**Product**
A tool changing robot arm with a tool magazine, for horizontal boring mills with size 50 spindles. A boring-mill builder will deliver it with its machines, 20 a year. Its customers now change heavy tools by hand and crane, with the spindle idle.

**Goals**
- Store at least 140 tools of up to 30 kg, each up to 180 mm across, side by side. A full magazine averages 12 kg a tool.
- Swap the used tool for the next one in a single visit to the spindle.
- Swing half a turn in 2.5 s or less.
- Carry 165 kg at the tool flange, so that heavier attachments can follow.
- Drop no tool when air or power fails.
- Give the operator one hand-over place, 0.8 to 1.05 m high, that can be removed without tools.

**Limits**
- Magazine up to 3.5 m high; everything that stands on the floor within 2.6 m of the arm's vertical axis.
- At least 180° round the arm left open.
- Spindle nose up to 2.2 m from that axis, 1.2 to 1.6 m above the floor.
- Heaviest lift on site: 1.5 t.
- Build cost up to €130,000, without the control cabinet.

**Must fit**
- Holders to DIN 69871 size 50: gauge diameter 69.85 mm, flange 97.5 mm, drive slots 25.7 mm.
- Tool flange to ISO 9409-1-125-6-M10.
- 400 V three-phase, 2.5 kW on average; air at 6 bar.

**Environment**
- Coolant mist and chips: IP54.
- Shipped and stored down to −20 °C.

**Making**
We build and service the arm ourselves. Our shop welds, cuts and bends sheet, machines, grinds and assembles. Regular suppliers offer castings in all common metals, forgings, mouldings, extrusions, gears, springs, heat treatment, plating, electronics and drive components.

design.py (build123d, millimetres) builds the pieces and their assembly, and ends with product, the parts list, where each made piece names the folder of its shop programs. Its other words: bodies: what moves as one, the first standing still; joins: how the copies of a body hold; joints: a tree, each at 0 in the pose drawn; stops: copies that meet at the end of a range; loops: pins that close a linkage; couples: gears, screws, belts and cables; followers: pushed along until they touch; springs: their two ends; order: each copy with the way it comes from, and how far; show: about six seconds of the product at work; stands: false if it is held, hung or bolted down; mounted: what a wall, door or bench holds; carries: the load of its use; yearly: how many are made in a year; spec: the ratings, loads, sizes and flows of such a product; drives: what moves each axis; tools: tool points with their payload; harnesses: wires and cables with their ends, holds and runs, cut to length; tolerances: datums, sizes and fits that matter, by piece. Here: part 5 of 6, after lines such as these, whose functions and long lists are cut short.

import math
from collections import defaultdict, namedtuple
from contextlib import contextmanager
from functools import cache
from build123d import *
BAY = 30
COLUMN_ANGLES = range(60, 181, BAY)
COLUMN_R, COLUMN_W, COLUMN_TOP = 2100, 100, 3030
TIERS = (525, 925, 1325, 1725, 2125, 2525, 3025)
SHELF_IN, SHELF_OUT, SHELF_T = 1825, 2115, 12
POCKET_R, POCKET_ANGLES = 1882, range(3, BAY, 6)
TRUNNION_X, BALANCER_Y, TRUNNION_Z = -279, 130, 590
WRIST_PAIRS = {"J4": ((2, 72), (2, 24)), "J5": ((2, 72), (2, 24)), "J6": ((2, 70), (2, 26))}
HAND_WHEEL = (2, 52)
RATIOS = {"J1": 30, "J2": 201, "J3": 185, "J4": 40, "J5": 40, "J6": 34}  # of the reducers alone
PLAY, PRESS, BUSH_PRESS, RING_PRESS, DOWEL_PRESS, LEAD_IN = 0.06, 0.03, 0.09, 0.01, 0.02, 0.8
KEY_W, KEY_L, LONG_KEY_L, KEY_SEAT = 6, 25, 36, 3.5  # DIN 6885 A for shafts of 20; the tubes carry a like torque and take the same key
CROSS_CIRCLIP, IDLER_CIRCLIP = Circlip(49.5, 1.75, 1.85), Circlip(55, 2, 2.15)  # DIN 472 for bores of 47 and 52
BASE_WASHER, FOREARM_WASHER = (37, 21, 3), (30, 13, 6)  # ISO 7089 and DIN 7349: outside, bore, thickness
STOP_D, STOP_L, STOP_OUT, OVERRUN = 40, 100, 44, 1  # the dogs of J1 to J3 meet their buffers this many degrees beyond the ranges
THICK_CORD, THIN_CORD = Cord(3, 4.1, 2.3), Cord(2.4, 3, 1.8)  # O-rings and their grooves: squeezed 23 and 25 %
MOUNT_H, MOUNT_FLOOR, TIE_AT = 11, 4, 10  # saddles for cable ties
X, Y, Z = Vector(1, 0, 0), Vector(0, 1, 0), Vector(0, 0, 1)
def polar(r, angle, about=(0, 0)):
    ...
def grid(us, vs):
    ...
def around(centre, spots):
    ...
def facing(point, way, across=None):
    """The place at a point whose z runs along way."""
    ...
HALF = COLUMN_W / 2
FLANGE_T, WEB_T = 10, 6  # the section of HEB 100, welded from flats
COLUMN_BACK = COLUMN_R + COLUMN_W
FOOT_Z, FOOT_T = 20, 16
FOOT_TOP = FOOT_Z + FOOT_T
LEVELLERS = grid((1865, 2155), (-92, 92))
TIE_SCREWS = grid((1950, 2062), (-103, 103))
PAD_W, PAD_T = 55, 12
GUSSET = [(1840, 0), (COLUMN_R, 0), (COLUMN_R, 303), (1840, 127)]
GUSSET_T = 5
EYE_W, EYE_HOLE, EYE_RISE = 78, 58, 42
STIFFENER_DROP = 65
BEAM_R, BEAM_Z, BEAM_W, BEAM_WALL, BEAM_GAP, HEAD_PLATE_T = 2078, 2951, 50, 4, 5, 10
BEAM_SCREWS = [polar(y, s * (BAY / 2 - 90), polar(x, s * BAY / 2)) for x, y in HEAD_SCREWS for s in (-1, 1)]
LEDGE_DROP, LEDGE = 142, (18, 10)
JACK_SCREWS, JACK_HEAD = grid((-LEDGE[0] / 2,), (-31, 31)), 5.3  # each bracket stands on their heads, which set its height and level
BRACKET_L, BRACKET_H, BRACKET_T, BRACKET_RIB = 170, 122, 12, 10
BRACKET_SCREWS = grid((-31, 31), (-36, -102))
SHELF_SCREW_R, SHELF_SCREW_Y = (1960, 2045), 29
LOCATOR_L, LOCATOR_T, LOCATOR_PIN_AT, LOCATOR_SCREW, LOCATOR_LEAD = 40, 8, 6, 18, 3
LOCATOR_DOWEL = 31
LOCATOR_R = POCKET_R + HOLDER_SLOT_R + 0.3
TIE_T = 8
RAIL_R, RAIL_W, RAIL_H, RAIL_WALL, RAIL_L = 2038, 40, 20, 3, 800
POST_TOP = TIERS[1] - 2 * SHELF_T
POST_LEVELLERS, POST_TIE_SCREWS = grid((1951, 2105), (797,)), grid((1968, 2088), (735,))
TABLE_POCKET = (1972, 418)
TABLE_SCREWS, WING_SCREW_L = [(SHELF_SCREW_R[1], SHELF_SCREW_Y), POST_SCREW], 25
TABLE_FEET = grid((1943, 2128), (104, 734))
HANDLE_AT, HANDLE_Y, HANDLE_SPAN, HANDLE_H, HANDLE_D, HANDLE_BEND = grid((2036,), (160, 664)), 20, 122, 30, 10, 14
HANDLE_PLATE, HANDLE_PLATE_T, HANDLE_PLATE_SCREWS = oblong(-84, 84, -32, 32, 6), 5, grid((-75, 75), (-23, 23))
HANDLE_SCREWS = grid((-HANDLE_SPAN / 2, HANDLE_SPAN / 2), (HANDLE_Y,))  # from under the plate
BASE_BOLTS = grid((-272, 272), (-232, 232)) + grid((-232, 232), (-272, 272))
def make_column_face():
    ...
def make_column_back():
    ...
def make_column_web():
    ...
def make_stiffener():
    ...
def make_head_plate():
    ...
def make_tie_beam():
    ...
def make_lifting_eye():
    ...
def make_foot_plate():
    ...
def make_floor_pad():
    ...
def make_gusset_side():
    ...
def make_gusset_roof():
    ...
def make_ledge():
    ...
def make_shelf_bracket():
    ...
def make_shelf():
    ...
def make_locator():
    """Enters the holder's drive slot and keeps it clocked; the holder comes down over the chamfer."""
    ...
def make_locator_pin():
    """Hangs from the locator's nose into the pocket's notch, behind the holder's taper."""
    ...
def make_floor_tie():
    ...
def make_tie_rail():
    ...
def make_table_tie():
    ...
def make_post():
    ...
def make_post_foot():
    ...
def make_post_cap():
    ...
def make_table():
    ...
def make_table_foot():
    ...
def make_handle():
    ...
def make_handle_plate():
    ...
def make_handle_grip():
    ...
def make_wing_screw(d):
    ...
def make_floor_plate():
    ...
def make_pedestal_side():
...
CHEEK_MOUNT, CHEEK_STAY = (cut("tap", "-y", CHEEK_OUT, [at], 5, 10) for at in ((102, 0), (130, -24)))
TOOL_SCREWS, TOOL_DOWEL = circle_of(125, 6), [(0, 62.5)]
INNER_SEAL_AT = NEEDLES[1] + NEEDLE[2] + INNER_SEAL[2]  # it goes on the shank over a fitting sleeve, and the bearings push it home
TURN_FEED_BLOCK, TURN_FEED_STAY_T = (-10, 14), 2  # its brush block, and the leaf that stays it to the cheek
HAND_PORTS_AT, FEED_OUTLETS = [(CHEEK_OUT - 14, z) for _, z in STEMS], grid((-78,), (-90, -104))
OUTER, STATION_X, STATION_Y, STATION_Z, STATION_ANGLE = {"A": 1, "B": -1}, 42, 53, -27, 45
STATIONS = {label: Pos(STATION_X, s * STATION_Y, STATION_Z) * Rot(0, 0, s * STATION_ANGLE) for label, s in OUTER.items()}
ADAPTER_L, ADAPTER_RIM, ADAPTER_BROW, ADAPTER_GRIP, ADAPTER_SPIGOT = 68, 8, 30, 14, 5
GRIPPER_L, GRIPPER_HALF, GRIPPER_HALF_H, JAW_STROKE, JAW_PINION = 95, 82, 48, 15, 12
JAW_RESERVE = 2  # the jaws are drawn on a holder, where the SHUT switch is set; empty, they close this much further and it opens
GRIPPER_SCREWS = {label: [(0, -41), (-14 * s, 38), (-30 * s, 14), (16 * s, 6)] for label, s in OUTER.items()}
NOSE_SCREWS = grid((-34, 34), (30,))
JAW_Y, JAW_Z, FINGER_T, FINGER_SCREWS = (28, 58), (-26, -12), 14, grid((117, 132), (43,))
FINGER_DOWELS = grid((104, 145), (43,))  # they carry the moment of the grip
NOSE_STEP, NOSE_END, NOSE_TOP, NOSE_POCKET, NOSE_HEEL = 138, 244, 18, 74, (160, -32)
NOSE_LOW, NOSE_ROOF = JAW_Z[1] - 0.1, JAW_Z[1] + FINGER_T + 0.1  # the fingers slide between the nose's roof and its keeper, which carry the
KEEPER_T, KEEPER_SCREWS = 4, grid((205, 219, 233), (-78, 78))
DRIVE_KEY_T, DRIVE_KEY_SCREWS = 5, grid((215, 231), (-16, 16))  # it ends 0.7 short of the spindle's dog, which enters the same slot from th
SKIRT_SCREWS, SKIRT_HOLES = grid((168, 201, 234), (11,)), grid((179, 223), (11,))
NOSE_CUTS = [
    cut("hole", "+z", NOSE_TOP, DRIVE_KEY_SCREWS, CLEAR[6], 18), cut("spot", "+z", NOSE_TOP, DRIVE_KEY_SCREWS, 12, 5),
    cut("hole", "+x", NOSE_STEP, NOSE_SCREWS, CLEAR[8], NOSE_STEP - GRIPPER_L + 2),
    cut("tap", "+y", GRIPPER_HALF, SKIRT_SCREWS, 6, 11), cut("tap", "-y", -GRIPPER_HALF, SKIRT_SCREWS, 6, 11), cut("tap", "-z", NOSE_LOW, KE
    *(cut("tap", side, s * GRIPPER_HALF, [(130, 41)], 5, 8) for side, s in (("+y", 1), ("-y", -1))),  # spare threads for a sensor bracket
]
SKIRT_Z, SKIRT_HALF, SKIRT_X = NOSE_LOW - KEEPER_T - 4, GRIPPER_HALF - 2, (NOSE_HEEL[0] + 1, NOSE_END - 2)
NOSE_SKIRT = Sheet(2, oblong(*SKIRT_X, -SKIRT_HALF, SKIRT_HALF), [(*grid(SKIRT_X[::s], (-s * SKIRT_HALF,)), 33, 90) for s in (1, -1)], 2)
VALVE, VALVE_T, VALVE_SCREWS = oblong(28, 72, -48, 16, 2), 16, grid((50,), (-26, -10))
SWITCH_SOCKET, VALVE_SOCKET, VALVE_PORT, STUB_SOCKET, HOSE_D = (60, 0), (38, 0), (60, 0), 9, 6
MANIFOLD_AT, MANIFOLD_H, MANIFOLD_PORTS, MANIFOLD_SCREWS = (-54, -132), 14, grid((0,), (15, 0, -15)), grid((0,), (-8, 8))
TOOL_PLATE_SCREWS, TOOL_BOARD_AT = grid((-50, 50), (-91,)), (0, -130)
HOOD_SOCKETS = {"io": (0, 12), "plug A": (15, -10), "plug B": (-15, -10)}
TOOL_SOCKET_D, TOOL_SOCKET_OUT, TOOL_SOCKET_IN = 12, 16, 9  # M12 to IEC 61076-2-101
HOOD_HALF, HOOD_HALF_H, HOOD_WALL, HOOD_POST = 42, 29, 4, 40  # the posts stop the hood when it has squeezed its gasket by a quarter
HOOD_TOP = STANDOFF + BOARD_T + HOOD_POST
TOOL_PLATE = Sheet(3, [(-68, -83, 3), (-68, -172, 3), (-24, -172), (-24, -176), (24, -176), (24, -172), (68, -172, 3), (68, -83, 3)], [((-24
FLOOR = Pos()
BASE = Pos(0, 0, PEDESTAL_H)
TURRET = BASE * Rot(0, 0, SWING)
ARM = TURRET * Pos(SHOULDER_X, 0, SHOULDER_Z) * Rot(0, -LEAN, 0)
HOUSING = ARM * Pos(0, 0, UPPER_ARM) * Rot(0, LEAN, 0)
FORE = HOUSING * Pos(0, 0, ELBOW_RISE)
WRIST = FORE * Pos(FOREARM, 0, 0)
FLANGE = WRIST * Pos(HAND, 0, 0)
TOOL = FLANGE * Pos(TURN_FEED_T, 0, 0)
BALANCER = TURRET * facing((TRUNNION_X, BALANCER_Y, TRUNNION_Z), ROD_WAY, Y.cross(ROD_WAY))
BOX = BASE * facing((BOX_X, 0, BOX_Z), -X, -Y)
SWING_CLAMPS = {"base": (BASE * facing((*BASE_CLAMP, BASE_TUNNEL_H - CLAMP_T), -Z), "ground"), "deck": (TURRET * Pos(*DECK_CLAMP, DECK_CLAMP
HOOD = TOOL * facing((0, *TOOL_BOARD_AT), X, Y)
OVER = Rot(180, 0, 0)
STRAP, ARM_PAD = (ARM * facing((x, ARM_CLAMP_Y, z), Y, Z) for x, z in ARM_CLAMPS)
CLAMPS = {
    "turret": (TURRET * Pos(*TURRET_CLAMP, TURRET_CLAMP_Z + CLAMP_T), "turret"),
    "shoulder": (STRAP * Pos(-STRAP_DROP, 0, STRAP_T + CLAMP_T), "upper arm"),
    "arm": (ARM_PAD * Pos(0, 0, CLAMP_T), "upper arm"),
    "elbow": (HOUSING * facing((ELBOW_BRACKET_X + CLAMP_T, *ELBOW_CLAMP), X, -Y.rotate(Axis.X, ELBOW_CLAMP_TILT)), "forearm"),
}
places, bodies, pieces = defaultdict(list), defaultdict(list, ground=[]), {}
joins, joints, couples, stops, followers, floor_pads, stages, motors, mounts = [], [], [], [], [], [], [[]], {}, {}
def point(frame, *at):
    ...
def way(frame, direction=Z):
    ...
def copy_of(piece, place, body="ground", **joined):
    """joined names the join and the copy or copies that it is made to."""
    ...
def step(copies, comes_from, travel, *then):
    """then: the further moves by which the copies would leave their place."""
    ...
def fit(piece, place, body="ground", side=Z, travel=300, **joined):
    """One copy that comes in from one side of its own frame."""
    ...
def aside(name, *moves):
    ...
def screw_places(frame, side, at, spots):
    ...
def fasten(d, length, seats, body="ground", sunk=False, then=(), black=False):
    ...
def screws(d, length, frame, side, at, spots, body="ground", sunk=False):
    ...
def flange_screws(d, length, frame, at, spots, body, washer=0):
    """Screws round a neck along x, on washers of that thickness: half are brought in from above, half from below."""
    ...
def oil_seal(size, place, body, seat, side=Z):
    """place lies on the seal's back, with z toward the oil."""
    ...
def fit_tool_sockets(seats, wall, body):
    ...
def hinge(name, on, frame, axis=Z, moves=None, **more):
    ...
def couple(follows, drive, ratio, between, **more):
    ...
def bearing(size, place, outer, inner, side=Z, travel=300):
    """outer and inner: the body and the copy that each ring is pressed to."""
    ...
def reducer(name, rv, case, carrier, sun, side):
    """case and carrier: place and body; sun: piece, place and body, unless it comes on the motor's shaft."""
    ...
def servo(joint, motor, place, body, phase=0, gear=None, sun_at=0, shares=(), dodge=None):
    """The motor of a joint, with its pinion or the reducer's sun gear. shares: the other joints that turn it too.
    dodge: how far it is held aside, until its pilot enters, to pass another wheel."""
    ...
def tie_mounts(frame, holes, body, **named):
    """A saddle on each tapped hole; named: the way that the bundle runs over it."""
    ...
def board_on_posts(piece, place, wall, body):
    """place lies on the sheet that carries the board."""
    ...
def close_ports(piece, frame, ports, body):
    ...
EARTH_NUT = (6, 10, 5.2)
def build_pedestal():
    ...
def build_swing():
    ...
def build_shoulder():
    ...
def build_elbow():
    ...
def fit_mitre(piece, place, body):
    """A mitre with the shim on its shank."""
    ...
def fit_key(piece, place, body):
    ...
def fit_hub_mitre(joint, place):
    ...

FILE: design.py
def build_wrist():
    back, cross = WRIST * facing((0, 0, 0), -X, Y), WRIST * facing((0, 0, 0), Y)
    phase = Rot(0, 0, 180 / HAND_WHEEL[1])
    idler = WRIST * facing((IDLER[0], 0, 0), Y) * phase
    housing, hand = ("wrist", fit("Wrist housing", WRIST, "wrist")), ("hand", "J6 housing-1")
    bearing(CROSS_BEARING, cross * Pos(0, 0, CROSS_BEARINGS[0]), housing, ("J6 cross shaft", "Cross mitre-1"))
    fit("Circlip 47", cross * Pos(0, 0, CIRCLIP_Y), "wrist", snap=housing[1])
    fit("Seal sleeve", cross, "wrist", press=housing[1])
    close_ports("Grease plug", WRIST, WRIST_PORTS, "wrist")
    with aside("cross mitre", way(cross, -Z), 300):
        fit_mitre("Cross mitre", cross, "J6 cross shaft")
    bearing(CROSS_BEARING, cross * Pos(0, 0, CROSS_BEARINGS[1]), housing, ("J6 cross shaft", "Cross mitre-1"))
    with aside("mitre cartridge", way(back), 300):
        outer = ("J5 shaft", fit("J5 shaft mitre", back, "J5 shaft"))
        bearing(BIG_BEARING, back * Pos(0, 0, NECK_BEARINGS[0]), housing, outer)
        fit("Bearing spacer", back * Pos(0, 0, SPACER_AT), "J5 shaft")
        fit("Neck shim", back * Pos(0, 0, NECK_BEARINGS[1] - SHIM[2]), "wrist")
        bearing(NECK_BEARING, back * Pos(0, 0, NECK_BEARINGS[1]), housing, outer)
        fit("Circlip 60", back * Pos(0, 0, NECK_CIRCLIP_AT), "J5 shaft", snap=outer[1])
        with aside("inner mitre", way(back, -Z), 300):
            inner = ("J6 shaft", fit_mitre("J6 shaft mitre", back, "J6 shaft"))
            for z in NEEDLES:
                bearing(NEEDLE, back * Pos(0, 0, z), outer, inner)
            oil_seal(INNER_SEAL, back * Pos(0, 0, INNER_SEAL_AT) * OVER, *outer, -Z)
            fit_key("J6 shaft mitre", back, "J6 shaft")
            fit("Muff", back, "J6 shaft", press=inner[1])
    with aside("clamp ring", way(back), 300):
        ring = back * Pos(0, 0, NECK_CIRCLIP_AT)
        oil_seal(NECK_SEAL, ring * Pos(0, 0, NECK_SEAL_AT + NECK_SEAL[2]) * OVER, "wrist", fit("Clamp ring", ring, "wrist"), -Z)
        fit("Neck O ring", ring * Pos(0, 0, CLAMP_RING_GROOVE[1] + THIN_CORD.width / 2), "wrist", -Z)
    with aside("hand", way(cross), 300):
        fit("J6 housing", WRIST, "hand")
        bearing(BIG_BEARING, cross * Pos(0, 0, SIDE_BEARING_Y), hand, housing, -Z)
        oil_seal(SIDE_SEAL, cross * Pos(0, 0, HAND_IN), *hand, -Z)
        with aside("idler", way(cross), 150):
            shaft = ("J6 idler", fit_mitre("Cross mitre", idler, "J6 idler"))
            bearing(IDLER_BEARING, idler * Pos(0, 0, IDLER_BEARINGS[0]), hand, shaft)
        for z in (IDLER_GROOVES[0] - IDLER_CIRCLIP.groove, IDLER_GROOVES[1] - IDLER_CIRCLIP.t):
            fit("Circlip 52", idler * Pos(0, 0, z), "hand", snap=hand[1])
        bearing(IDLER_BEARING, idler * Pos(0, 0, IDLER_BEARINGS[1]), hand, shaft)
        close_ports("Grease plug", WRIST, HAND_PORTS, "hand")
        step([copy_of("Cheek dowel", seat, "hand", press=hand[1]) for seat in screw_places(WRIST, "-y", CHEEK_PAD + CHEEK_DOWEL_DEPTH, CHEEK_DOWELS)], way(WRIST, -Y), 100)
    for place, body, shaft in ((cross, "J6 cross shaft", "Cross mitre-1"), (idler, "J6 idler", "Cross mitre-2")):
        fit("Shim", place * Pos(0, 0, HAND_WHEEL_Y - SHIM[2]), body)
        fit("Cross key", place * Pos(STUB_D / 2 - KEY_SEAT, 0, HAND_WHEEL_Y), body, travel=60)
        fit("Cross wheel", place * Pos(0, 0, HAND_WHEEL_Y), body, press=shaft)
    with aside("gear cover", way(cross), 100):
        fit("Gear cover", cross * Pos(0, 0, HAND_OUT), "hand")
        fit("Cover O ring", cross * Pos(0, 0, HAND_OUT + THIN_CORD.depth - THIN_CORD.d / 2), "hand", -Z)
    screws(4, 16, cross, "+z", HAND_OUT + COVER_T, COVER_SCREWS, "hand", sunk=True)

    bend = WRIST * facing((0, BEND_FACE, 0), -Y)
    with aside("bend gearing", way(bend), 200):
        bend_pair = reducer("J5 reducer", BEND_RV, (bend, "hand"), (bend, "wrist"), ("J5 sun gear", bend, "J5 sun"), Z)
        fit_hub_mitre("J5", WRIST * facing((0, 0, 0), -Y))
    screws(10, 60, bend, "+z", BEND_RV.end - 11, BEND_RV.out_holes, "wrist")
    fit("Wrist cheek", WRIST, "hand", -Y)
    screws(8, 50, WRIST, "-y", CHEEK_OUT + 9, BEND_RV.case_holes, "hand")
    screws(12, 30, WRIST, "-y", CHEEK_OUT + 12, CHEEK_SCREWS, "hand")

    turn = WRIST * facing((TURN_FACE, 0, 0), -X, -Y)
    with aside("turn gearing", way(WRIST, X), 200):
        turn_pair = reducer("J6 reducer", TURN_RV, (turn, "hand"), (turn, "tool"), ("J6 sun gear", turn * phase, "J6 sun"), Z)
        fit_hub_mitre("J6", WRIST * facing((IDLER[0], 0, 0), X, -Y) * phase.inverse())
    screws(10, 25, turn, "-z", TURN_RV.front + TURN_RV.sunk, TURN_RV.case_holes, "hand")
    fit("Tool flange", WRIST * facing((TURN_FACE, 0, 0), X, Y), "tool")
    screws(10, 25, turn, "-z", -9, TURN_RV.out_holes, "tool")

    hinge("J4", "forearm", WRIST * Pos(WRIST_BACK, 0, 0), X, "wrist", range=[-360, 360])
    # The range of J5 is the bare arm's. Beyond about 110 degrees the gripper meets the wrist at some angles of J6, and the controller keeps it out of these
    hinge("J5", "wrist", bend, Z, "hand", range=[-125, 125])
    hinge("J6", "hand", turn, -Z, "tool", range=[-360, 360])
    for name, place in (("J5 sun", bend), ("J6 sun", turn), ("J6 idler", idler), ("J6 cross shaft", cross)):
        hinge(name, "hand", place)
    # The shafts of J5 and J6 go round with the wrist, and J5 turns that of J6 one to one. Each such share is a hinge
    # of its own, on which a shim or a motor bearing rides
    for name, on in (("J5 shaft", "wrist"), ("J6 shaft by J5", "wrist"), ("J6 shaft", "J6 shaft by J5")):
        hinge(name, on, back * Pos(0, 0, NEEDLES[0]), -Z)
    couple("J6 shaft by J5", "J5", -1, ["J6 shaft mitre-1", "Cross mitre-1"])
    couple("J5 sun", "J5", -RATIOS["J5"] - 1, bend_pair, unit=True)  # counted from the reducer's case, which turns with the hand
    couple("J5 shaft", "J5 sun", RATIOS["J5"] / (RATIOS["J5"] + 1), ["J5 shaft mitre-1", "J5 hub mitre-1"])
    couple("J6 sun", "J6", -RATIOS["J6"], turn_pair, unit=True)
    couple("J6 idler", "J6 sun", 1, ["Cross mitre-2", "J6 hub mitre-1"])
    couple("J6 cross shaft", "J6 idler", -1, ["Cross wheel-1", "Cross wheel-2"])
    couple("J6 shaft", "J6 cross shaft", 1, ["J6 shaft mitre-1", "Cross mitre-1"])


def build_shafts(axis, forearm):
    """Pressed together on the bench. Each inner shaft comes from the front into its bearing, and its wheel from the rear through its seal."""
    bearing(BIG_BEARING, axis * Pos(0, 0, bearing_at(SHAFTS["J4"])), forearm, ("J4 shaft", "J4 shaft-1"))
    for (joint, shaft), inner in zip(SHAFTS.items(), ("J5", "J6", None)):
        body = f"{joint} shaft"
        rear, front = [axis * Pos(shaft.d / 2 - KEY_SEAT, 0, z) for z, _ in key_places(shaft)]
        name = fit(body, axis, body, travel=1100)
        fit("Long key", front, body, X, 20)
        step([copy_of("Key", rear, body)], way(axis, X), KEY_SEAT + 0.1, way(axis, -Z * 200))
        with aside(f"{joint} wheel", way(axis, -Z), 200):
            gear = (body, fit(f"{joint} wheel", axis * Pos(0, 0, shaft.wheel), body, press=name))
            if inner:
                bearing(SHAFTS[inner].bearing, axis * Pos(0, 0, bearing_at(SHAFTS[inner])), gear, (f"{inner} shaft", f"{inner} shaft-1"), -Z)
                oil_seal(HUB_SEALS[inner], axis * Pos(0, 0, shaft.wheel + HUB_SEALS[inner][2]) * OVER, *gear)
    bearing(FLOOR_BEARING, axis * Pos(0, 0, shaft.start), ("forearm", "Elbow housing-1"), (body, name), -Z)


def build_forearm():
    axis, roll = FORE * facing((0, 0, 0), X, Y), FORE * facing((ROLL_FACE, 0, 0), -X, Y)
    with aside("forearm", way(axis), 300):
        carrier = ("forearm", fit("Forearm", FORE, "forearm"))
        with aside("roll gearing", way(axis), 500):
            couple("J4 shaft", "J4", RATIOS["J4"], reducer("J4 reducer", ROLL_RV, (roll, "forearm"), (roll, "wrist"), ("J4 sun gear", roll, "J4 shaft"), -Z), unit=True)
            step([copy_of("J4 feed rotor", FORE, "wrist"), copy_of("J4 feed stator", FORE, "forearm")], way(roll), 200)
            fasten(5, 16, [roll * Pos(p + Z * ROLL_FEED_FLANGE) for p in ROLL_FEED_TAPS.points], "wrist")
        screws(10, 35, roll, "-z", ROLL_RV.front + ROLL_RV.sunk, ROLL_RV.case_holes, "forearm")
        fit("Port block", FORE, "forearm", -Y, 100)
        screws(5, 30, FORE, "-y", FOREARM_SIDE - PORT_BLOCK_H, PORT_BLOCK_SCREWS, "forearm")
        tie_mounts(FORE, FOREARM_MOUNTS, "forearm", root=X, tube=X, bell=X)
        with aside("wrist", way(axis), 100):
            build_wrist()
        flange_screws(10, 35, WRIST, WRIST_FLANGE_X, ROLL_RV.out_holes, "wrist")
        fit("Gearbox O ring", axis * Pos(0, 0, GEARBOX_FACE + THIN_CORD.depth - THIN_CORD.d / 2), "forearm", -Z)
        oil_seal(HUB_SEALS["J4"], axis * Pos(0, 0, SPIGOT_X + HUB_SEALS["J4"][2]) * OVER, *carrier)
        with aside("wrist shafts", way(axis, -Z), 1100):
            build_shafts(axis, carrier)
    hinge("J4 shaft", "forearm", axis * Pos(0, 0, HUB_ROOM_X))
    flange_screws(12, 50, FORE, FOREARM_SCREW_SEAT, FOREARM_SCREWS, "forearm", FOREARM_WASHER[2])
    for joint, sockets, shares in (("J4", -Y, {}), ("J5", -Y, {"J4": "J4"}), ("J6", -Z, {"J4": "J4", "J5": "J6 shaft by J5"})):
        place, (large, small) = HOUSING * facing((WRIST_MOTOR_X, *WRIST_MOTOR_AT[joint]), -X, sockets.cross(-X)), WRIST_PAIRS[joint]
        inward = (place.inverse() * FORE).position
        phase = math.degrees(math.atan2(inward.Y, inward.X)) + (180 - PINION_ANGLES[joint] * large[1]) / small[1]
        servo(joint, WRIST_MOTOR, place, "forearm", phase, f"{joint} pinion", shares=shares, dodge=joint != "J6" and way(FORE, Vector(0, *polar(2.5, PINION_ANGLES[joint]))))
        for follows, drive in ((f"{joint} rotor", f"{joint} shaft"), *((f"{joint} rotor by {other}", via) for other, via in shares.items())):
            couple(follows, drive, large[1] / small[1], [f"{joint} pinion-1", f"{joint} wheel-1"])


def build_balancer():
    lid, slider, eye = (BALANCER * Pos(0, 0, z) for z in (CAN_MOUTH, SLIDER_AT, ROD_REACH))
    with aside("balancer", way(BALANCER, -Z), 900):
        fit("Balancer lid", lid, "balancer")
        bush = lid * Pos(0, 0, LID_T - GUIDE_SUNK)
        fit("Rod wiper", bush * Pos(0, 0, 1), "balancer", press=fit("Guide bush", bush, "balancer", press="Balancer lid-1"))
        close_ports("Grease nipple", lid, [LID_PORT], "balancer")
        fit("Balancer rod", slider, "rod", travel=600)
        fit("Rod eye", eye, "rod")
        fit("Pivot bush", eye * facing((0, -PIVOT_BUSH[2] / 2, 0), Y), "rod", press="Rod eye-1")
        for name, coil in SPRINGS.items():  # they go on at their free length, and a press closes them until the nut is on
            fit(name, slider * Pos(0, 0, coil.seat), "balancer", -Z, 600)
        fit("Sliding plate", slider, "rod", -Z)
        fit("Rod nut", slider * Pos(0, 0, -SLIDER_T) * OVER, "rod")
        fit("Balancer housing", BALANCER, "balancer", -Z, 600)
        screws(12, 50, lid, "+z", LID_T - 13, LID_SCREWS, "balancer")
        for s in (1, -1):
            fit("Trunnion bush", BALANCER * facing((0, s * TRUNNION_HALF, 0), Y * s), "balancer", press="Balancer housing-1")
        step([copy_of("Spring jack", seat, "balancer") for seat in screw_places(BALANCER, "-z", SPRING_JACK_AT, SPRING_JACKS)], way(BALANCER, -Z), 100)
    for s in (1, -1):
        pin = TURRET * facing((TRUNNION_X, BALANCER_Y + s * (LEFT_CHEEK_Y[1] - BALANCER_Y - PIN_HEAD_T), TRUNNION_Z), Y * s, X * -s)
        fit("Trunnion pin", pin, "turret", travel=400)
        screws(6, 20, pin, "+z", PIN_HEAD_T, PIN_SCREWS, "turret", sunk=True)
    pin = ARM * facing((LUG[0], LUG_OUT - PIN_HEAD_T, LUG[1]), Y, -X)
    with aside("rod pin", way(pin), 400):
        fit("Rod pin", pin, "upper arm")
        for piece, port in zip(("Grease nipple", "Grease plug"), ROD_PIN_PORTS):
            close_ports(piece, pin, [port], "upper arm")
    screws(6, 20, pin, "+z", PIN_HEAD_T, PIN_SCREWS, "upper arm", sunk=True)
    cover = BALANCER * Pos(0, 0, CAN_BACK) * OVER
    fit("Rear cover", cover, "balancer")
    screws(6, 35, cover, "+z", 22, REAR_COVER_SCREWS, "balancer", sunk=True)
    hinge("balancer", "turret", BALANCER, Y, range=[-24, 14])
    joints.append({"name": "rod", "type": "slide", "on": "balancer", "moves": "rod", "at": point(lid, 0, 0, 0), "axis": way(BALANCER), "range": [-6, 160]})


def build_gripper():
    fit("Tool dowel", FLANGE * facing((-10, *TOOL_DOWEL[0]), X), "tool", press="Tool flange-1")
    step([copy_of("J6 feed rotor", FLANGE, "tool"), copy_of("J6 feed stator", FLANGE, "hand")], way(FLANGE, X), 200)
    fasten(5, 10, [WRIST * facing(CHEEK_STAY.points[0] - Y * TURN_FEED_STAY_T, -Y)], "hand")
    with aside("adapter", way(TOOL, X), 200):
        fit("Tool dowel", TOOL * facing((-10, *TOOL_DOWEL[0]), X), "tool", -Z, press=fit("Gripper adapter", TOOL, "tool"))
        plate = TOOL * facing((0, 0, 0), -X, -Y)
        fit("Tool plate", plate, "tool")
        screws(5, 12, plate, "+z", TOOL_PLATE.t, TOOL_PLATE_SCREWS, "tool")
        fit("Air manifold", TOOL * facing((0, *MANIFOLD_AT), X, Y), "tool")
        screws(4, 8, TOOL, "-x", -TOOL_PLATE.t, around(MANIFOLD_AT, MANIFOLD_SCREWS), "tool")
        board_on_posts("Tool board", HOOD, TOOL_PLATE.t, "tool")
        step([copy_of("Hood post", HOOD * Pos(*at, STANDOFF + BOARD_T), "tool") for at in BOARD_SCREWS], way(HOOD), 150)
    screws(10, 55, TOOL, "+x", ADAPTER_GRIP, TOOL_SCREWS, "tool")
    for label, station in STATIONS.items():
        at, outer, sides = TOOL * station, OUTER[label], ((f"grip {label}", 1), (f"grip {label} mate", -1))
        unit = copy_of("Gripper body", at, "tool")
        jaws = [copy_of("Gripper jaw", at * Pos(0, s * FINGER_SCREWS[0][1], sum(JAW_Z) / 2) * Rot(90 - 90 * s, 0, 0), body) for body, s in sides]
        gear = copy_of("Gripper pinion", at * Pos(0, 0, sum(JAW_Z) / 2), f"pinion {label}")
        with aside(f"gripper {label}", way(at, X), 400):
            step([unit, *jaws, gear], way(at, X), 0)
            fit("Valve", at * Pos(0, outer * (GRIPPER_HALF + VALVE_T / 2), 0), "tool", Y * outer, 60)
            screws(4, 20, at, "+y" if outer > 0 else "-y", outer * (GRIPPER_HALF + VALVE_T - 4), VALVE_SCREWS, "tool")
        screws(8, 50, at, "+x", 36, GRIPPER_SCREWS[label], "tool")
        for (body, s), jaw in zip(sides, jaws):
            finger = fit("Finger", at * Pos(0, 0, JAW_Z[1] + FINGER_T / 2) * Rot(90 - 90 * s, 0, 0), body, X)
            step([copy_of("Finger dowel", at * Pos(x, s * y, JAW_Z[1] - 12), body, press=finger) for x, y in FINGER_DOWELS], way(at), 200)
            screws(8, 25, at, "-z", JAW_Z[0], [(x, s * y) for x, y in FINGER_SCREWS], body)
            joints.append({"name": body, "type": "slide", "on": "tool", "moves": body, "at": point(at, 81, s * 43, -19), "axis": way(at, Y * s), "range": [-JAW_RESERVE, JAW_STROKE]})
            stops.extend({"joint": body, "at": end, "between": [jaw, unit]} for end in (-JAW_RESERVE, JAW_STROKE))
        hinge(f"pinion {label}", "tool", at * Pos(81, 0, sum(JAW_Z) / 2), -X)
        couple(f"pinion {label}", sides[0][0], 360 / (math.pi * JAW_PINION), [gear, jaws[0]], unit=True)
        couple(sides[1][0], f"pinion {label}", math.pi * JAW_PINION / 360, [jaws[1], gear], unit=True)
        with aside(f"nose {label}", way(at), 200):
            fit("Gripper nose", at, "tool")
            fit("Drive key", at * Pos(0, 0, NOSE_ROOF - DRIVE_KEY_T), "tool", -Z)
            screws(6, 16, at, "+z", NOSE_TOP - NOSE_CUTS[1].depth, DRIVE_KEY_SCREWS, "tool")
        screws(8, 60, at, "+x", NOSE_STEP, NOSE_SCREWS, "tool")
        keeper = at * Pos(0, 0, NOSE_LOW) * OVER
        fit("Finger keeper", keeper, "tool")
        screws(3, 12, keeper, "+z", KEEPER_T, KEEPER_SCREWS, "tool", sunk=True)
        fit("Nose skirt", at * Pos(0, 0, SKIRT_Z), "tool", -Z)
        for side, s in (("+y", 1), ("-y", -1)):
            screws(6, 10, at, side, s * (GRIPPER_HALF + NOSE_SKIRT.t), SKIRT_SCREWS, "tool")


def build_earth_studs():
    inside, outside, nut = BOX_T + EARTH_STRIP_T, -TOOTHED_WASHER[2], EARTH_NUT[2]
    step([copy_of("Toothed washer", BOX * Pos(*at, outside)) for at in (*EARTH_STUDS, SITE_EARTH)], way(BOX, -Z), 60)
    screws(6, 20, BOX, "-z", outside, EARTH_STUDS)
    for z in (inside, inside + nut + LUG_T):
        step([copy_of("Earth nut", BOX * Pos(*at, z)) for at in EARTH_STUDS], way(BOX), 60)
    screws(6, 25, BOX, "+z", inside, [SITE_EARTH])
    for piece, z in (("Earth nut", 0), ("Earth washer", nut), ("Earth washer", nut + EARTH_WASHER[2]), ("Earth nut", nut + 2 * EARTH_WASHER[2])):
        fit(piece, BOX * Pos(*SITE_EARTH, outside - z) * OVER)


def build_services():
    fit("Clamp strap", STRAP, "upper arm")
    screws(6, 16, STRAP, "+z", STRAP_T, CLAMP_SCREWS, "upper arm")
    fit("Elbow bracket", HOUSING * facing((ELBOW_BRACKET_X, 0, 0), -X, -Y), "forearm", -X)
    screws(8, 16, HOUSING, "+y", ELBOW_PAD_Y + ELBOW_BRACKET.t, ELBOW_BRACKET_SCREWS, "forearm")
    for place, body in CLAMPS.values():
        fit("Loom clamp", place * OVER, body, -Z, 80)
    ways_out = ([], [way(TURRET, Y * BALANCER_Y), way(TURRET, -X * 900)])
    for (place, body), then in zip(SWING_CLAMPS.values(), ways_out):
        step([copy_of("Swing clamp", place * OVER, body)], way(place), 30, *then)
    for (place, body), then in zip(SWING_CLAMPS.values(), ways_out):
        step([copy_of("Swing clamp", place, body)], way(place), 30, *then)
        fasten(6, 70, screw_places(place, "+z", CLAMP_T - CLAMP_SPOT, CLAMP_SCREWS), body, then=then)
    for name, (place, body) in CLAMPS.items():
        fit("Loom clamp", place, body, Z, 80)
        if name == "elbow":
            fit("Elbow cheek", HOUSING * facing((ELBOW_BRACKET_X + 2 * CLAMP_T, 0, 0), X, Y), body, travel=80)
            screws(6, 80, place, "+z", CLAMP_T + ELBOW_CHEEK_T, CLAMP_SCREWS, body)
        else:
            screws(6, 65 if name == "shoulder" else 70, place, "+z", CLAMP_T - CLAMP_SPOT, CLAMP_SCREWS, body)
    fit("Loom guard", TURRET * facing((0, LEFT_CHEEK_Y[1] + LOOM_GUARD.t, 0), -Y), "turret", -Z)
    screws(6, 12, TURRET, "+y", LEFT_CHEEK_Y[1] + LOOM_GUARD.t, GUARD_SCREWS, "turret")
    fasten(6, 12, [BASE * facing(BASE_EARTH.points[0] - Z * LUG_T, -Z)])
    box = BOX * Pos(0, 0, BOX_T + GASKET_T)
    fit("Box gasket", box * Pos(0, 0, BOX_DEPTH), side=-Z)
    fit("Connector box", box, side=-Z)
    screws(6, 65, box, "-z", BOX_DEPTH - BOX_GRIP, BOX_SCREWS)
    for blanks in BOX_BLANKS:
        fasten(5, 10, [box * facing(p, blanks.out) for p in blanks.points], sunk=True)
    fit("Box gasket", BOX * Pos(0, 0, BOX_T), side=-Z)
    with aside("connector plate", way(BASE, X), 300):
        fit("Connector plate", BOX)
        step([copy_of("Power socket", BOX * Pos(*at)) for at in POWER_SOCKETS], way(BOX, -Z), 60)
        fit("Earth strip", BOX * Pos(0, 0, BOX_T))
        step([copy_of("Socket nut", BOX * Pos(*at, BOX_T + EARTH_STRIP_T)) for at in POWER_SOCKETS], way(BOX), 60)
        step([copy_of("Entry plug", BOX * Pos(*at)) for at in SPARE_ENTRIES], way(BOX, -Z), 60)
        step([copy_of("Socket nut", BOX * Pos(*at, BOX_T)) for at in SPARE_ENTRIES], way(BOX), 60)
        fit("Inlet", BOX * Pos(*INLET), side=-Z)
        screws(4, 8, BOX, "+z", BOX_T, around(INLET, INLET_SCREWS))
        fit("Air inlet", BOX * Pos(*AIR_INLET), side=-Z)
        fit("Inlet nut", BOX * Pos(*AIR_INLET, BOX_T))
        fit("Battery box", BOX * Pos(*BATTERY_AT, BOX_T))
        screws(4, 12, BOX, "-z", 0, around(BATTERY_AT, BATTERY_SCREWS))
        board_on_posts("Backup board", BOX * Pos(*BACKUP_BOARD_AT, BOX_T), BOX_T, "ground")
        screws(3, 6, BOX, "+z", BOX_T + STANDOFF + BOARD_T, around(BACKUP_BOARD_AT, BOARD_SCREWS))
        build_earth_studs()
    screws(5, 16, BOX, "-z", 0, PLATE_SCREWS)
    step([copy_of("Cell", BOX * Pos(*BATTERY_AT) * facing((u, -CELL_L / 2, CELL_D / 2 + CELL_PLAY), Y)) for u in CELLS_AT], way(BOX, -Z), 100)
    fit("Lid gasket", BOX * Pos(*BATTERY_AT, -LID_GASKET_T), side=-Z)
    fit("Battery lid", BOX * Pos(*BATTERY_AT, -LID_GASKET_T - BOX_T), side=-Z)
    screws(4, 12, BOX, "-z", -LID_GASKET_T - BOX_T, around(BATTERY_AT, BATTERY_LID_SCREWS))

def build_tool_line():
    bracket = WRIST * Pos(0, 0, LINE_BRACKET_Z) * OVER
    with aside("line bracket", way(WRIST, -Y), 200):
        fit("Line bracket", bracket, "wrist")
        tie_mounts(bracket, LINE_MOUNT, "wrist", wrist=Vector(polar(1, LINE_HEADING)))
    screws(5, 12, WRIST, "-y", NECK_PAD_Y - LINE_BRACKET.t, NECK_PAD_SCREWS, "wrist")
    tie_mounts(WRIST, CHEEK_MOUNT, "hand", cheek=-X)
    fit("Hood gasket", HOOD, "tool")
    with aside("hood", way(HOOD), 400):
        fit("Board hood", HOOD, "tool")
        fit_tool_sockets([HOOD * Pos(*at, HOOD_TOP + HOOD_WALL) * OVER for at in HOOD_SOCKETS.values()], HOOD_WALL, "tool")
    screws(3, 10, HOOD, "+z", HOOD_TOP + HOOD_WALL, BOARD_SCREWS, "tool")


def level_on_pads(frame, spots, bolts):
    """The spots in bolts take a hexagon bolt and its lock nut, the others a set screw."""
    kinds = [("Levelling bolt", 40) if at in bolts else ("Levelling screw", 25) for at in spots]
    for at in bolts:
        fit("Levelling nut", frame * Pos(*at, FOOT_TOP), travel=60)
    step([copy_of(piece, frame * Pos(*at, PAD_T + length), rests=floor_pads.pop(0)) for (piece, length), at in zip(kinds, spots)], way(frame), 60)


def build_column(frame, bolts):
    foot = fit("Foot plate", frame * Pos(0, 0, FOOT_Z))
    web = fit("Column web", frame, weld=foot)
    face = fit("Column face", frame, side=-X, travel=400, weld=[web, foot])
    back = fit("Column back", frame, side=X, weld=[web, foot])
    for turn, side in ((0, Y), (180, -Y)):
        step([copy_of("Stiffener", frame * Pos(COLUMN_R + HALF, 0, tier - STIFFENER_DROP) * Rot(0, 0, turn), weld=[web, face, back]) for tier in TIERS[:-1]], way(frame, side), 150)
    for place in (Pos(0, 0, BEAM_Z - HEAD_PLATE_T), Pos(0, 0, BEAM_Z) * OVER):
        fit("Head plate", frame * place, side=Y, travel=150, weld=[web, face, back])
    step([copy_of("Ledge", frame * Pos(COLUMN_R, 0, tier - LEDGE_DROP), weld=face) for tier in TIERS], way(frame, -X), 400)
    fit("Lifting eye", frame * facing((COLUMN_BACK - FLANGE_T, 0, COLUMN_TOP + EYE_RISE), X, Y), side=Y, weld=back)
    sides = [fit("Gusset side", frame * facing((0, y, FOOT_TOP), -Y), side=Z * s, weld=[foot, face]) for y, s in ((HALF, -1), (GUSSET_T - HALF, 1))]
    fit("Gusset roof", frame * facing((GUSSET[0][0] - GUSSET_T, 0, FOOT_TOP), X, Z), side=-Z, weld=[foot, *sides])
    level_on_pads(frame, LEVELLERS, bolts)


def fit_locators(spots, shelves, inward):
    step([copy_of("Locator dowel", place * Pos(LOCATOR_DOWEL, 0, -SHELF_T), press=shelf) for place, shelf in zip(spots, shelves)], way(FLOOR), 50, inward)
    for place in spots:
        with aside(f"locator {len(places['Locator']) + 1}", way(FLOOR), 50, inward):
            fit("Locator pin", place * Pos(LOCATOR_PIN_AT, 0), side=-Z, travel=20, press=fit("Locator", place))
    fasten(6, 20, [place * Pos(LOCATOR_SCREW, 0, LOCATOR_T) for place in spots], then=[inward], black=True)


def fit_handle(number, plate):
    bow = plate * Pos(0, HANDLE_Y, HANDLE_PLATE_T)
    with aside(f"handle {number}", way(FLOOR), 50, way(plate, -X * 1000)):
        handle = fit("Handle", bow)
        stages[-1].append({"put": [copy_of("Handle grip", bow * Pos(0, 0, HANDLE_H), press=handle)], "along": handle})
        fit("Handle plate", plate, side=-Z, travel=50)
        fasten(6, 16, screw_places(plate, "-z", 0, HANDLE_SCREWS), sunk=True, black=True)
    fasten(5, 16, screw_places(plate, "+z", HANDLE_PLATE_T, HANDLE_PLATE_SCREWS), sunk=True, black=True)


def build_rack():
    columns, up = [Rot(0, 0, a) for a in COLUMN_ANGLES], way(FLOOR)
    bays, last = [c * Rot(0, 0, BAY / 2) for c in columns[:-1]], columns[-1]
    floor_pads.extend(copy_of("Floor pad", c * Pos(*at)) for c, at in grid(columns, LEVELLERS) + grid([last], POST_LEVELLERS))
    step(floor_pads, up, 50)
    for number, (column, bolts) in enumerate(zip(columns, ((), (), (3,), (1, 3), (1,))), 1):
        with aside(f"column {number}", up, 100):
            build_column(column, [LEVELLERS[k] for k in bolts])
    with aside("post", up, 100):
        foot = fit("Post foot", last * Pos(0, 0, FOOT_Z))
        fit("Post cap", last * Pos(0, 0, POST_TOP), weld=fit("Post", last, weld=foot))
        level_on_pads(last, POST_LEVELLERS, POST_LEVELLERS[1:])
    for number, bay in enumerate(bays, 1):
        with aside(f"tie {number}", way(FLOOR, -Z), 5):
            tie = fit("Floor tie", bay * Pos(0, 0, FOOT_Z - TIE_T))
            fit("Tie rail", bay * Pos(RAIL_R, 0, FOOT_Z + RAIL_H / 2), weld=tie)
    fit("Table tie", last * Pos(0, 0, FOOT_Z - TIE_T), side=-Z, travel=5)
    tied = [seat for pair in zip(columns, columns[1:]) for c, s in zip(pair, (1, -1)) for seat in screw_places(c, "+z", FOOT_TOP, [p for p in TIE_SCREWS if s * p[1] > 0])]
    fasten(8, 25, tied + screw_places(last, "+z", FOOT_TOP, POST_TIE_SCREWS))
    # With these two out, the post and its tie slide away by hand
    step([copy_of("Tie wing screw", seat) for seat in screw_places(last, "+z", FOOT_TOP, [p for p in TIE_SCREWS if p[1] > 0])], up, 145)
    for column in columns:
        brackets = [column * Pos(COLUMN_R, 0, tier - SHELF_T) for tier in TIERS]
        step([copy_of("Jack screw", place * Pos(*at, -BRACKET_H - JACK_HEAD)) for place in brackets for at in JACK_SCREWS], up, 40, way(column, -X * 200))
        step([copy_of("Shelf bracket", place) for place in brackets], way(column, -X), 200)
        fasten(10, 20, [seat for place in brackets for seat in screw_places(place, "-x", 2 - BRACKET_T, BRACKET_SCREWS)], then=[way(column, -X * 1000)])
    for bay in bays:
        fit("Tie beam", bay * Pos(0, 0, BEAM_Z))
        screws(8, 16, bay, "+z", BEAM_Z + BEAM_WALL, BEAM_SCREWS)
    stacks = [[copy_of("Shelf", bay * Pos(0, 0, tier - SHELF_T)) for tier in TIERS] for bay in bays]
    for bay, shelves in zip(bays, stacks):
        step(shelves, up, 20, way(bay, -X * 1000))
    table = fit("Table", last * Pos(0, 0, TIERS[1] - SHELF_T), travel=100)
    top = last * Pos(0, 0, TIERS[1])
    for first, second, bay, shelves in zip(columns, columns[1:], bays, stacks):
        inward = way(bay, -X * 1000)
        fasten(10, 25, [c * Pos(r, s * SHELF_SCREW_Y, tier) for tier in TIERS for c, s in ((first, 1), (second, -1)) for r in SHELF_SCREW_R], then=[inward])
        fit_locators([first * Rot(0, 0, a) * Pos(LOCATOR_R, 0, tier) for tier in TIERS for a in POCKET_ANGLES], [shelf for shelf in shelves for _ in POCKET_ANGLES], inward)
    step([copy_of("Wing screw", top * Pos(*at)) for at in TABLE_SCREWS], up, 50, way(last, -X * 1000))
    fit_locators([top * Pos(*TABLE_POCKET) * Pos(LOCATOR_R - POCKET_R, 0)], [table], way(last, -X * 1000))
    for number, at in enumerate(HANDLE_AT, 1):
        fit_handle(number, top * Pos(*at))
    step([copy_of("Table foot", top * Pos(*at, -SHELF_T - 36)) for at in TABLE_FEET], way(FLOOR, -Z), 50)
    fasten(6, 20, screw_places(top, "+z", 0, TABLE_FEET), black=True)


build_rack()
with aside("pedestal", way(FLOOR), 100):
    build_pedestal()
with aside("arm", way(FLOOR), 50, way(TURRET, -X * 2500)):
    for build in (build_swing, build_shoulder, build_elbow, build_forearm, build_gripper, build_tool_line, build_services, build_balancer):
        build()
for side in (1, -1):
    base_seats = screw_places(BASE, "+z", BASE_FLANGE_T - 1, [p for p in BASE_BOLTS if side * p[1] > 0])
    step([copy_of("Base washer", seat) for seat in base_seats], way(BASE), 20, way(BASE, Y * side * 500))
    fasten(20, 70, [seat * Pos(0, 0, BASE_WASHER[2]) for seat in base_seats], then=[way(BASE, Y * side * 500)])

# Wiring but for the conduit on the upper arm. The controller stands in a cabinet of its own; its stop circuit cuts the
# amplifiers' contactors and the brake supply, so that all six brakes close.
# 400 V, 3 phases, from the cabinet's six amplifiers, each by a 28 A socket of its own: 18 A rated and 45 A for a second to J1-J3 on 4 mm2, 6 and 15 A to J4-J6 on 0.75 mm2.
# 24 V, 1 A each, from the cabinet's brake relays by the same sockets to the six brakes.
# 5 V, 0.2 A each, on 0.5 mm2, which loses 0.08 V at most, and a data pair from the amplifiers' feedback inputs by the signal inlet to the six encoders; each screen has a pin of its own.
# 6 V, under 1 mA, from the battery box through the backup board and the signal inlet's pins to the encoders' turn counters.
# 24 V, 0.3 A, from the cabinet's I/O by the signal inlet, the slip rings of J4 and J6 and the hood's socket to the tool board: two valves on two outputs, four jaw switches on four inputs.
# Earth from each socket's leading contact to its motor, which bonds the turret and the elbow. The earth strip joins all six shells, the contact of J4's socket
# and the stud for the site's 10 mm2 conductor; toothed washers bond the plate to it, and 4 mm2 the base.
# Air at 6 bar from the air inlet by the rotary unions of J4 and J6 to the manifold and the two valves.
ends, holds, leads = {}, {}, []
COLOURS = ("brown", "blue", "white", "black", "grey", "pink", "green", "yellow")
ENCODER_CORES = (("5V", "red 0.5 mm2", 0.2), ("0V", "black 0.5 mm2", 0.2), ("SD", "white", 0.02), ("SDN", "blue", 0.02), ("6V", "grey", 0.001), ("SCREEN", "clear", 0))
TOOL_NETS, TOOL_CABLE = ("+24V", "0V", "OPEN_A", "OPEN_B", "SHUT_A", "FREE_A", "SHUT_B", "FREE_B"), ("8x0.14 PUR robot cable", 4.7)


def end(name, on, by, frame, at, out, **more):
    ends[name] = {"on": on, "by": by, "at": point(frame, *at), "out": way(frame, out), **more}


def lead(kind, d, start, finish, nets, first_pins, second_pins, amps=0.2):
    cores = [[net, str(a), str(b), colour, amps] for net, a, b, colour in zip(nets, first_pins, second_pins, COLOURS)]
    leads.append({"kind": kind, "d": d, "from": start, "to": finish, "cores": cores})


def hose(start, finish):
    leads.append({"kind": "PU hose 6x4", "d": HOSE_D, "from": start, "to": finish})


def through(frame, *spots):
    return [point(frame, *at) for at in spots]


def braided(*via):
    return {"via": list(via), "cover": "braid"}


def wire_base():
    for k, at in enumerate(POWER_SOCKETS, 1):
        end(f"p{k}", "Connector plate-1", "M23 6", BOX, (*at, SOCKET_REACH), Z, drawn=f"Power socket-{k}", keyed="the inserts' coding")
    end("signals", "Connector plate-1", "heavy-duty 72", BOX, (*INLET, 10), Z, drawn="Inlet-1", row=way(BOX, Y))
    end("air", "Air inlet-1", "fitting", BOX, (*AIR_INLET, 18), Z)
    end("cells", "Battery box-1", "lead", BOX, (BATTERY_AT[0] - BATTERY_HALF, BATTERY_AT[1] - 16, 28), -X, row=way(BOX, Y), pitch=3)
    end("base earth", "Base-1", "ring M6", BASE, BASE_EARTH.points[0], X, row=way(BASE, -Z))
    for k, (name, at) in enumerate(zip(("box earth", "bond"), EARTH_STUDS), 1):
        end(name, f"Earth nut-{k}", "ring M6", BOX, (*at, BOX_T + EARTH_STRIP_T + EARTH_NUT[2]), X, row=way(BOX))
    ends.update({name: {"board": "Backup board-1", "ref": ref} for name, ref in (("battery", "J1"), ("backup", "J2"))})


def wire_motors():
    exits = {"J1": (TURRET, -Z, -Z), "J2": (TURRET, -X, -X), "J3": (HOUSING, None, None), "J4": (HOUSING, X, Z), "J5": (HOUSING, X, -Z), "J6": (HOUSING, None, None)}
    backup = []
    for k, (joint, (motor, place, case, *_)) in enumerate(motors.items()):
        frame, *angled = exits[joint]
        for name, plug, (_, z), leaves in zip((f"m{k + 1}", f"e{k + 1}"), ("M23 6", "M12 8"), motor_sockets(motor), angled):
            more = {"exit": way(frame, leaves)} if leaves else {}
            end(name, case, plug, place, (0, motor.side / 2 + MOTOR_SOCKET, z), Y, keyed="labels and the branches' lengths", fitted_in_place=True, **more)
        size, d, amps = (4, 11.4, 18) if motor is MAIN_MOTOR else (0.75, 7.4, 6)
        # M23 5+PE: 1, 2, earth, 4, 5, 6
        cores = [("U", "brown", amps), ("V", "black", amps), ("PE", "green-yellow", 0), ("BK+", "red 0.5 mm2", 1), ("BK-", "blue 0.5 mm2", 1), ("W", "grey", amps)]
        leads.append({"kind": f"4x{size}+2x0.5 robot cable 600 V", "d": d, "from": f"p{k + 1}", "to": f"m{k + 1}",
                      "cores": [[net if net == "PE" else f"{joint} {net}", str(pin), str(pin), colour, load] for pin, (net, colour, load) in enumerate(cores, 1)]})
        first = len(ENCODER_CORES) * k
        leads.append({"kind": "4x0.14+2x0.5 screened robot cable", "d": 5.6, "from": "signals", "to": f"e{k + 1}",
                      "cores": [[f"{joint} {net}", str(first + pin), str(pin), colour, load] for pin, (net, colour, load) in enumerate(ENCODER_CORES, 1)]})
        backup += [[f"VB{k + 1}>{joint} 6V", str(2 * k + 1), str(first + 5), "red", 0.001], [f"GND>{joint} 0V", str(2 * k + 2), str(first + 2), "black", 0.001]]
    leads.append({"kind": "12x0.14 cable", "d": 5.8, "from": "backup", "to": "signals", "cores": backup})


def taken(table, *names):
    return {name: table.pop(name) for name in names}


def last_leads(count):
    return [leads.pop(k - count) for k in range(count)]


def feed_ends(name, on, frame, x, spots, out):
    end(f"{name} plug", on, "M12 8", frame, (x, *spots[0]), out)
    end(f"{name} air", on, "fitting", frame, (x, *spots[1]), out)


def wire_forearm():
    feed_ends("forearm", "Port block-1", FORE, PORT_BLOCK_X - PORT_BLOCK_HALF - FEED_STUB, FOREARM_PORTS, -X)
    first = len(ENCODER_CORES) * len(motors)
    lead(*TOOL_CABLE, "signals", "forearm plug", TOOL_NETS, range(first + 1, first + 9), range(1, 9), 0.3)
    hose("air", "forearm air")


def wire_wrist_line():
    """Between the two feed-throughs it crosses J5 alone. It is plugged at both ends, and is changed by itself."""
    feed_ends("wrist", "J4 feed rotor-1", FORE, STEM_END, STEMS, X)
    feed_ends("hand", "J6 feed stator-1", FLANGE, TURN_FEED_BLOCK[0] - FEED_STUB, HAND_PORTS_AT, -X)
    lead(*TOOL_CABLE, "wrist plug", "hand plug", TOOL_NETS, range(1, 9), range(1, 9), 0.3)
    hose("wrist air", "hand air")
    return {"name": "Wrist line", "after": "@hood", "ends": taken(ends, "wrist plug", "wrist air", "hand plug", "hand air"), "holds": taken(holds, "wrist", "cheek"), "cables": last_leads(2), "runs": [
        ["wrist plug", 75, "wrist"], ["wrist air", 105, "wrist"],
        braided("wrist", 330, *through(WRIST, (-90, -200, 0), (-30, -212, 0), (30, -175, 0)), "cheek"),
        ["cheek", 65, "hand plug"], ["cheek", 105, "hand air"]]}


def wire_tool_line():
    """From the rotor of J6's feed-through to the hood and the manifold; all of it turns with the gripper."""
    end("rotor lead", "J6 feed rotor-1", "lead", TOOL, (STUB_SOCKET, *FEED_OUTLETS[0]), X)
    end("rotor air", "J6 feed rotor-1", "fitting", TOOL, (STUB_SOCKET, *FEED_OUTLETS[1]), X)
    end("hood plug", "Tool socket-1", "M12 8", places["Tool socket"][0], (0, 0, -TOOL_SOCKET_OUT), -Z, exit=way(TOOL, -Y), keyed="labels and the leads' lengths")
    end("supply", "Air manifold-1", "fitting", places["Air manifold"][0], (*MANIFOLD_PORTS[2], MANIFOLD_H + STUB_SOCKET), Z)
    lead(*TOOL_CABLE, "rotor lead", "hood plug", TOOL_NETS, range(1, 9), range(1, 9), 0.3)
    hose("rotor air", "supply")
    return [{"name": name, "after": "@hood", "ends": taken(ends, start, finish), "cables": last_leads(1), "runs": [[start, length, finish]]}
            for name, start, length, finish in (("Tool air", "rotor air", 110, "supply"), ("Tool lead", "rotor lead", 135, "hood plug"))]


def wire_hood():
    """Each socket's leads go to a header of the board, and are long enough to be plugged before the hood shuts."""
    pigtails = []
    for k, (name, nets) in enumerate(zip(HOOD_SOCKETS, (TOOL_NETS, *map(station_nets, STATIONS))), 1):
        ends["header"] = {"board": "Tool board-1", "ref": f"J{k}", "keyed": "labels"}
        end("socket", "Board hood-1", "M12 8", places["Tool socket"][k - 1], (0, 0, TOOL_SOCKET_IN), Z, drawn=f"Tool socket-{k}", keyed="labels")
        pigtails.append({"name": f"Hood {name}", "after": "Hood gasket-1", "ends": taken(ends, "header", "socket"), "runs": [["header", 80, "socket"]],
                         "wires": [[net, f"header.{pin}", f"socket.{pin}", f"AWG26 {colour} flex", 0.3] for pin, (net, colour) in enumerate(zip(nets, COLOURS), 1)]})
    return pigtails


def station_nets(label):
    return f"OPEN_{label}", "0V", "+24VF", "0V", f"SHUT_{label}", f"FREE_{label}"


def wire_gripper():
    """Gives the short harnesses of the two stations: a forked lead and a hose each."""
    manifold, stations = places["Air manifold"][0], []
    for k, label in enumerate(STATIONS):
        valve, unit, low = places["Valve"][k], places["Gripper body"][k], -GRIPPER_HALF_H - STUB_SOCKET
        plug, coil, switches, outlet, port = [f"{name} {label}" for name in ("plug", "coil", "switches", "outlet", "port")]
        end(plug, f"Tool socket-{k + 2}", "M12 8", places["Tool socket"][k + 1], (0, 0, -TOOL_SOCKET_OUT), -Z, exit=way(TOOL, Y * OUTER[label]), keyed="labels and the leads' lengths")
        end(coil, f"Valve-{k + 1}", "M8 3", valve, (*VALVE_SOCKET, low), -Z, exit=way(valve, Y * -OUTER[label]))
        end(switches, f"Gripper body-{k + 1}", "M8 4", unit, (*SWITCH_SOCKET, low), -Z)
        end(outlet, "Air manifold-1", "fitting", manifold, (*MANIFOLD_PORTS[1 - k], MANIFOLD_H + STUB_SOCKET), Z)
        end(port, f"Valve-{k + 1}", "fitting", valve, (*VALVE_PORT, low), -Z)
        lead("2x0.25 cable", 3.4, plug, coil, station_nets(label)[:2], (1, 2), (4, 3), 0.1)  # the coil of an M8 valve lies between pins 4 and 3
        lead("4x0.25 cable", 4, plug, switches, station_nets(label)[2:], range(3, 7), (1, 3, 2, 4), 0.05)
        stations.append({"name": f"Station {label}", "after": "@hood", "ends": taken(ends, plug, coil, switches), "runs": [[plug, 180, coil], [plug, 110, switches]], "cables": last_leads(2)})
        hose(outlet, port)
        stations.append({"name": f"Air {label}", "after": "@adapter", "ends": taken(ends, outlet, port), "runs": [[outlet, (310, 200)[k], port]], "cables": last_leads(1)})
    return stations


def hold_loom():
    for k, (name, (place, _)) in enumerate(CLAMPS.items(), 1):
        holds[name] = {"by": f"Loom clamp-{k}", "at": point(place, 0, 0, 0), "along": way(place, X)}
    for k, (name, (place, _)) in enumerate(SWING_CLAMPS.items(), 1):
        holds[name] = {"by": f"Swing clamp-{k}", "at": point(place, 0, 0, 0), "along": way(place, X)}
    for name, bundle in (("window", 22), ("wing", 26), ("neck", 26), ("gearbox", 16), *((name, 10) for name in ("root", "tube", "bell", "wrist", "cheek"))):
        place, mount = mounts[name]
        holds[name] = {"tie": mount, "at": point(place, TIE_AT, 0, MOUNT_H + bundle / 2), "along": way(place, X)}
    holds["fork"] = {"at": point(HOUSING, 240, -60, 62), "along": way(HOUSING, Y)}


wire_base()
wire_motors()
wire_forearm()
hold_loom()
CONDUIT = "conduit 32"
harnesses = [
    *wire_gripper(),
    *wire_hood(),
    *wire_tool_line(),
    wire_wrist_line(),
    {"name": "Battery", "after": "Backup board-1", "ends": {name: ends.pop(name) for name in ("cells", "battery")}, "runs": [["cells", 75, "battery"]],
     "wires": [["BAT", "cells.1", "battery.1", "AWG24 red", 0.001], ["GND", "cells.2", "battery.2", "AWG24 black", 0.001]]},
    {"name": "Earth", "after": "Loom guard-1", "ends": {name: ends.pop(name) for name in ("box earth", "base earth")}, "runs": [["box earth", 170, "base earth"]],
     "wires": [["PE", "box earth.1", "base earth.1", "4 mm2 green-yellow flex"]]},
    {"name": "Arm", "after": f"Swing clamp-{len(SWING_CLAMPS)}", "ends": ends, "holds": holds, "cables": leads, "wires": [["PE", "p4.3", "bond.1", "2.5 mm2 green-yellow flex"]], "runs": [
        ["p4", 110, "bond"],
        *([f"p{k}", length, "base"] for k, length in enumerate((245, 235, 235, 225, 235, 230), 1)),
        *(braided(name, length, "base") for name, length in (("signals", 250), ("backup", 330))),
        ["air", 260, "base"],
        # Between its two clamps the loom lies in a wide coil, which winds and unwinds with J1; it is clamped untwisted at J1's zero.
        {"via": ["base", 1450, *through(BASE, (130, 125, 85), (20, 190, 35), (-130, 160, 25), (-200, 20, 25), (-140, -130, 25), (-20, -150, 30), (10, -50, 80), (0, 0, 190), (0, 0, 345)),
                 *through(TURRET, (25, -8, 405)), "deck"], "cover": "sleeve"},
        braided("deck", 195, *through(TURRET, (182, -38, 412), (170, -85, 392)), "window"),
        *(braided("window", length, name) for name, length in (("m1", 210), ("e1", 275), ("m2", 280), ("e2", 320))),
        braided("deck", 315, *through(TURRET, (175, 45, 395), (120, 130, 370)), "wing", 250, *through(TURRET, (42, 285, 400), (95, 336, 428)), "turret"),
        {"via": ["turret", 480, *through(TURRET, (235, 352, 440), (290, 395, 520), (300, 400, 630), (305, 368, 720)), "shoulder"], "cover": CONDUIT},
        {"via": ["shoulder", 860, *through(ARM, (66, 335, 320), (74, 270, 425), (72, 245, 550), (66, 270, 670), (66, 335, 775)), "arm"], "cover": CONDUIT},
        {"via": ["arm", 700, *through(HOUSING, (60, 385, 0), (35, 425, 155), (90, 405, 275), (205, 315, 290)), "elbow"], "cover": CONDUIT},
        braided("elbow", 150, *through(HOUSING, (255, 160, 195)), "neck", 205, "fork"),
        *(braided("neck", length, *through(HOUSING, (200, 68, 78), (100, 68, 95)), name) for name, length in (("m6", 290), ("e6", 350))),
        *(braided("fork", length, name) for name, length in (("m3", 135), ("e3", 190))),
        braided("fork", 255, *through(HOUSING, (225, -150, 150)), "gearbox"),
        *(braided("gearbox", length, name) for name, length in (("m4", 135), ("e4", 200), ("m5", 135), ("e5", 200))),
        braided("elbow", 450, *through(HOUSING, (280, 130, 185), (290, 40, 130), (290, -50, 140), (300, -92, 200)), "root", 202, "tube", 202, "bell"),
        ["bell", 58, "forearm plug"], ["bell", 100, "forearm air"],
    ]},
]


def copies(piece, shape):
    return [place * shape for place in places[piece]]


if __name__ == "__main__":
    assembly = Compound(children=[
        *copies("Floor pad", make_floor_pad()),  # Floor pad
        *copies("Foot plate", make_foot_plate()),  # Foot plate
        *copies("Column web", make_column_web()),  # Column web
        *copies("Column face", make_column_face()),  # Column face
        *copies("Column back", make_column_back()),  # Column back
        *copies("Stiffener", make_stiffener()),  # Stiffener
        *copies("Head plate", make_head_plate()),  # Head plate
        *copies("Ledge", make_ledge()),  # Ledge
        *copies("Lifting eye", make_lifting_eye()),  # Lifting eye
        *copies("Gusset side", make_gusset_side()),  # Gusset side
        *copies("Gusset roof", make_gusset_roof()),  # Gusset roof
        *copies("Levelling screw", make_set_screw(16, 25)),  # Levelling screw
        *copies("Levelling bolt", make_bolt(16, 40, 24, 10)),  # Levelling bolt
        *copies("Levelling nut", make_nut(16, 24, 8)),  # Levelling nut
        *copies("Post foot", make_post_foot()),  # Post foot
        *copies("Post", make_post()),  # Post
        *copies("Post cap", make_post_cap()),  # Post cap
        *copies("Floor tie", make_floor_tie()),  # Floor tie
        *copies("Tie rail", make_tie_rail()),  # Tie rail
        *copies("Table tie", make_table_tie()),  # Table tie
        *copies("Screw M8x25", make_screw(8, 25)),  # Screw M8x25
        *copies("Jack screw", make_bolt(8, 25, 13, JACK_HEAD)),  # Jack screw
        *copies("Shelf bracket", make_shelf_bracket()),  # Shelf bracket
        *copies("Screw M10x20", make_screw(10, 20)),  # Screw M10x20
        *copies("Tie beam", make_tie_beam()),  # Tie beam
        *copies("Shelf", make_shelf()),  # Shelf
        *copies("Table", make_table()),  # Table
        *copies("Screw M10x25", make_screw(10, 25)),  # Screw M10x25
        *copies("Locator dowel", make_dowel(6, 20)),  # Locator dowel
        *copies("Locator", make_locator()),  # Locator
        *copies("Locator pin", make_locator_pin()),  # Locator pin
        *copies("Black screw M6x20", make_screw(6, 20)),  # Black screw M6x20
        *copies("Wing screw", make_wing_screw(10)),  # Wing screw
        *copies("Tie wing screw", make_wing_screw(8)),  # Tie wing screw
        *copies("Handle", make_handle()),  # Handle
        *copies("Handle grip", make_handle_grip()),  # Handle grip
        *copies("Handle plate", make_handle_plate()),  # Handle plate
        *copies("Black countersunk screw M6x16", make_sunk_screw(6, 16)),  # Black countersunk screw M6x16
        *copies("Black countersunk screw M5x16", make_sunk_screw(5, 16)),  # Black countersunk screw M5x16
        *copies("Screw M6x20", make_screw(6, 20)),  # Screw M6x20
        *copies("Table foot", make_table_foot()),  # Table foot
        *copies("Floor plate", make_floor_plate()),  # Floor plate
        *copies("Pedestal side", make_pedestal_side()),  # Pedestal side
        *copies("Pedestal front", make_pedestal_front()),  # Pedestal front
        *copies("Top plate", make_top_plate()),  # Top plate
        *copies("Bolt pad", make_bolt_pad()),  # Bolt pad
        *copies("Pedestal panel", make_pedestal_panel()),  # Pedestal panel
        *copies("Screw M5x12", make_screw(5, 12)),  # Screw M5x12
        *copies("Base dowel", make_dowel(16, 50)),  # Base dowel
        *copies("Diamond dowel", make_diamond_dowel()),  # Diamond dowel
        *copies("Turret", make_turret()),  # Turret
        *copies("Tie mount", make_tie_mount()),  # Tie mount
        *copies("Stop pin", make_dowel(STOP_D, STOP_L)),  # Stop pin
        *copies("Crash pin", make_crash_pin()),  # Crash pin
        *copies("Lifting plug", make_set_screw(16, 16)),  # Lifting plug
        *copies("J2 crush tube", make_j2_crush_tube()),  # J2 crush tube
        *copies("J3 crush tube", make_j3_crush_tube()),  # J3 crush tube
        *copies("Crush cap", make_crush_cap()),  # Crush cap
        *copies("Tube seal", make_pressed_seal(TUBE_SEAL)),  # Tube seal
        *copies("J1 reducer case", make_reducer_case(SWING_RV)),  # J1 reducer case
        *copies("J1 reducer carrier", make_reducer_carrier(SWING_RV)),  # J1 reducer carrier
        *copies("J1 sun gear", make_swing_input()),  # J1 sun gear
        *copies("J1 reducer seal", make_oil_seal(SWING_RV.carrier + 8, SWING_RV.carrier, OIL_SEAL_W)),  # J1 reducer seal
        *copies("J1 reducer bearing", make_ring(SWING_RV.carrier + 8, SWING_RV.carrier + PLAY, MAIN_BEARING_W)),  # J1 reducer bearing
        *copies("J1 reducer O ring", make_o_ring(case_ring(SWING_RV)[0], THICK_CORD.d)),  # J1 reducer O ring
        *copies("J1 reducer face O ring", make_o_ring(SWING_RV.face_ring, THICK_CORD.d)),  # J1 reducer face O ring
        *copies("J1 reducer disc", make_reducer_disc(SWING_RV)),  # J1 reducer disc
        *copies("J1 reducer crankshaft", make_reducer_crank(SWING_RV)),  # J1 reducer crankshaft
        *copies("Swing wheel", make_swing_wheel()),  # Swing wheel
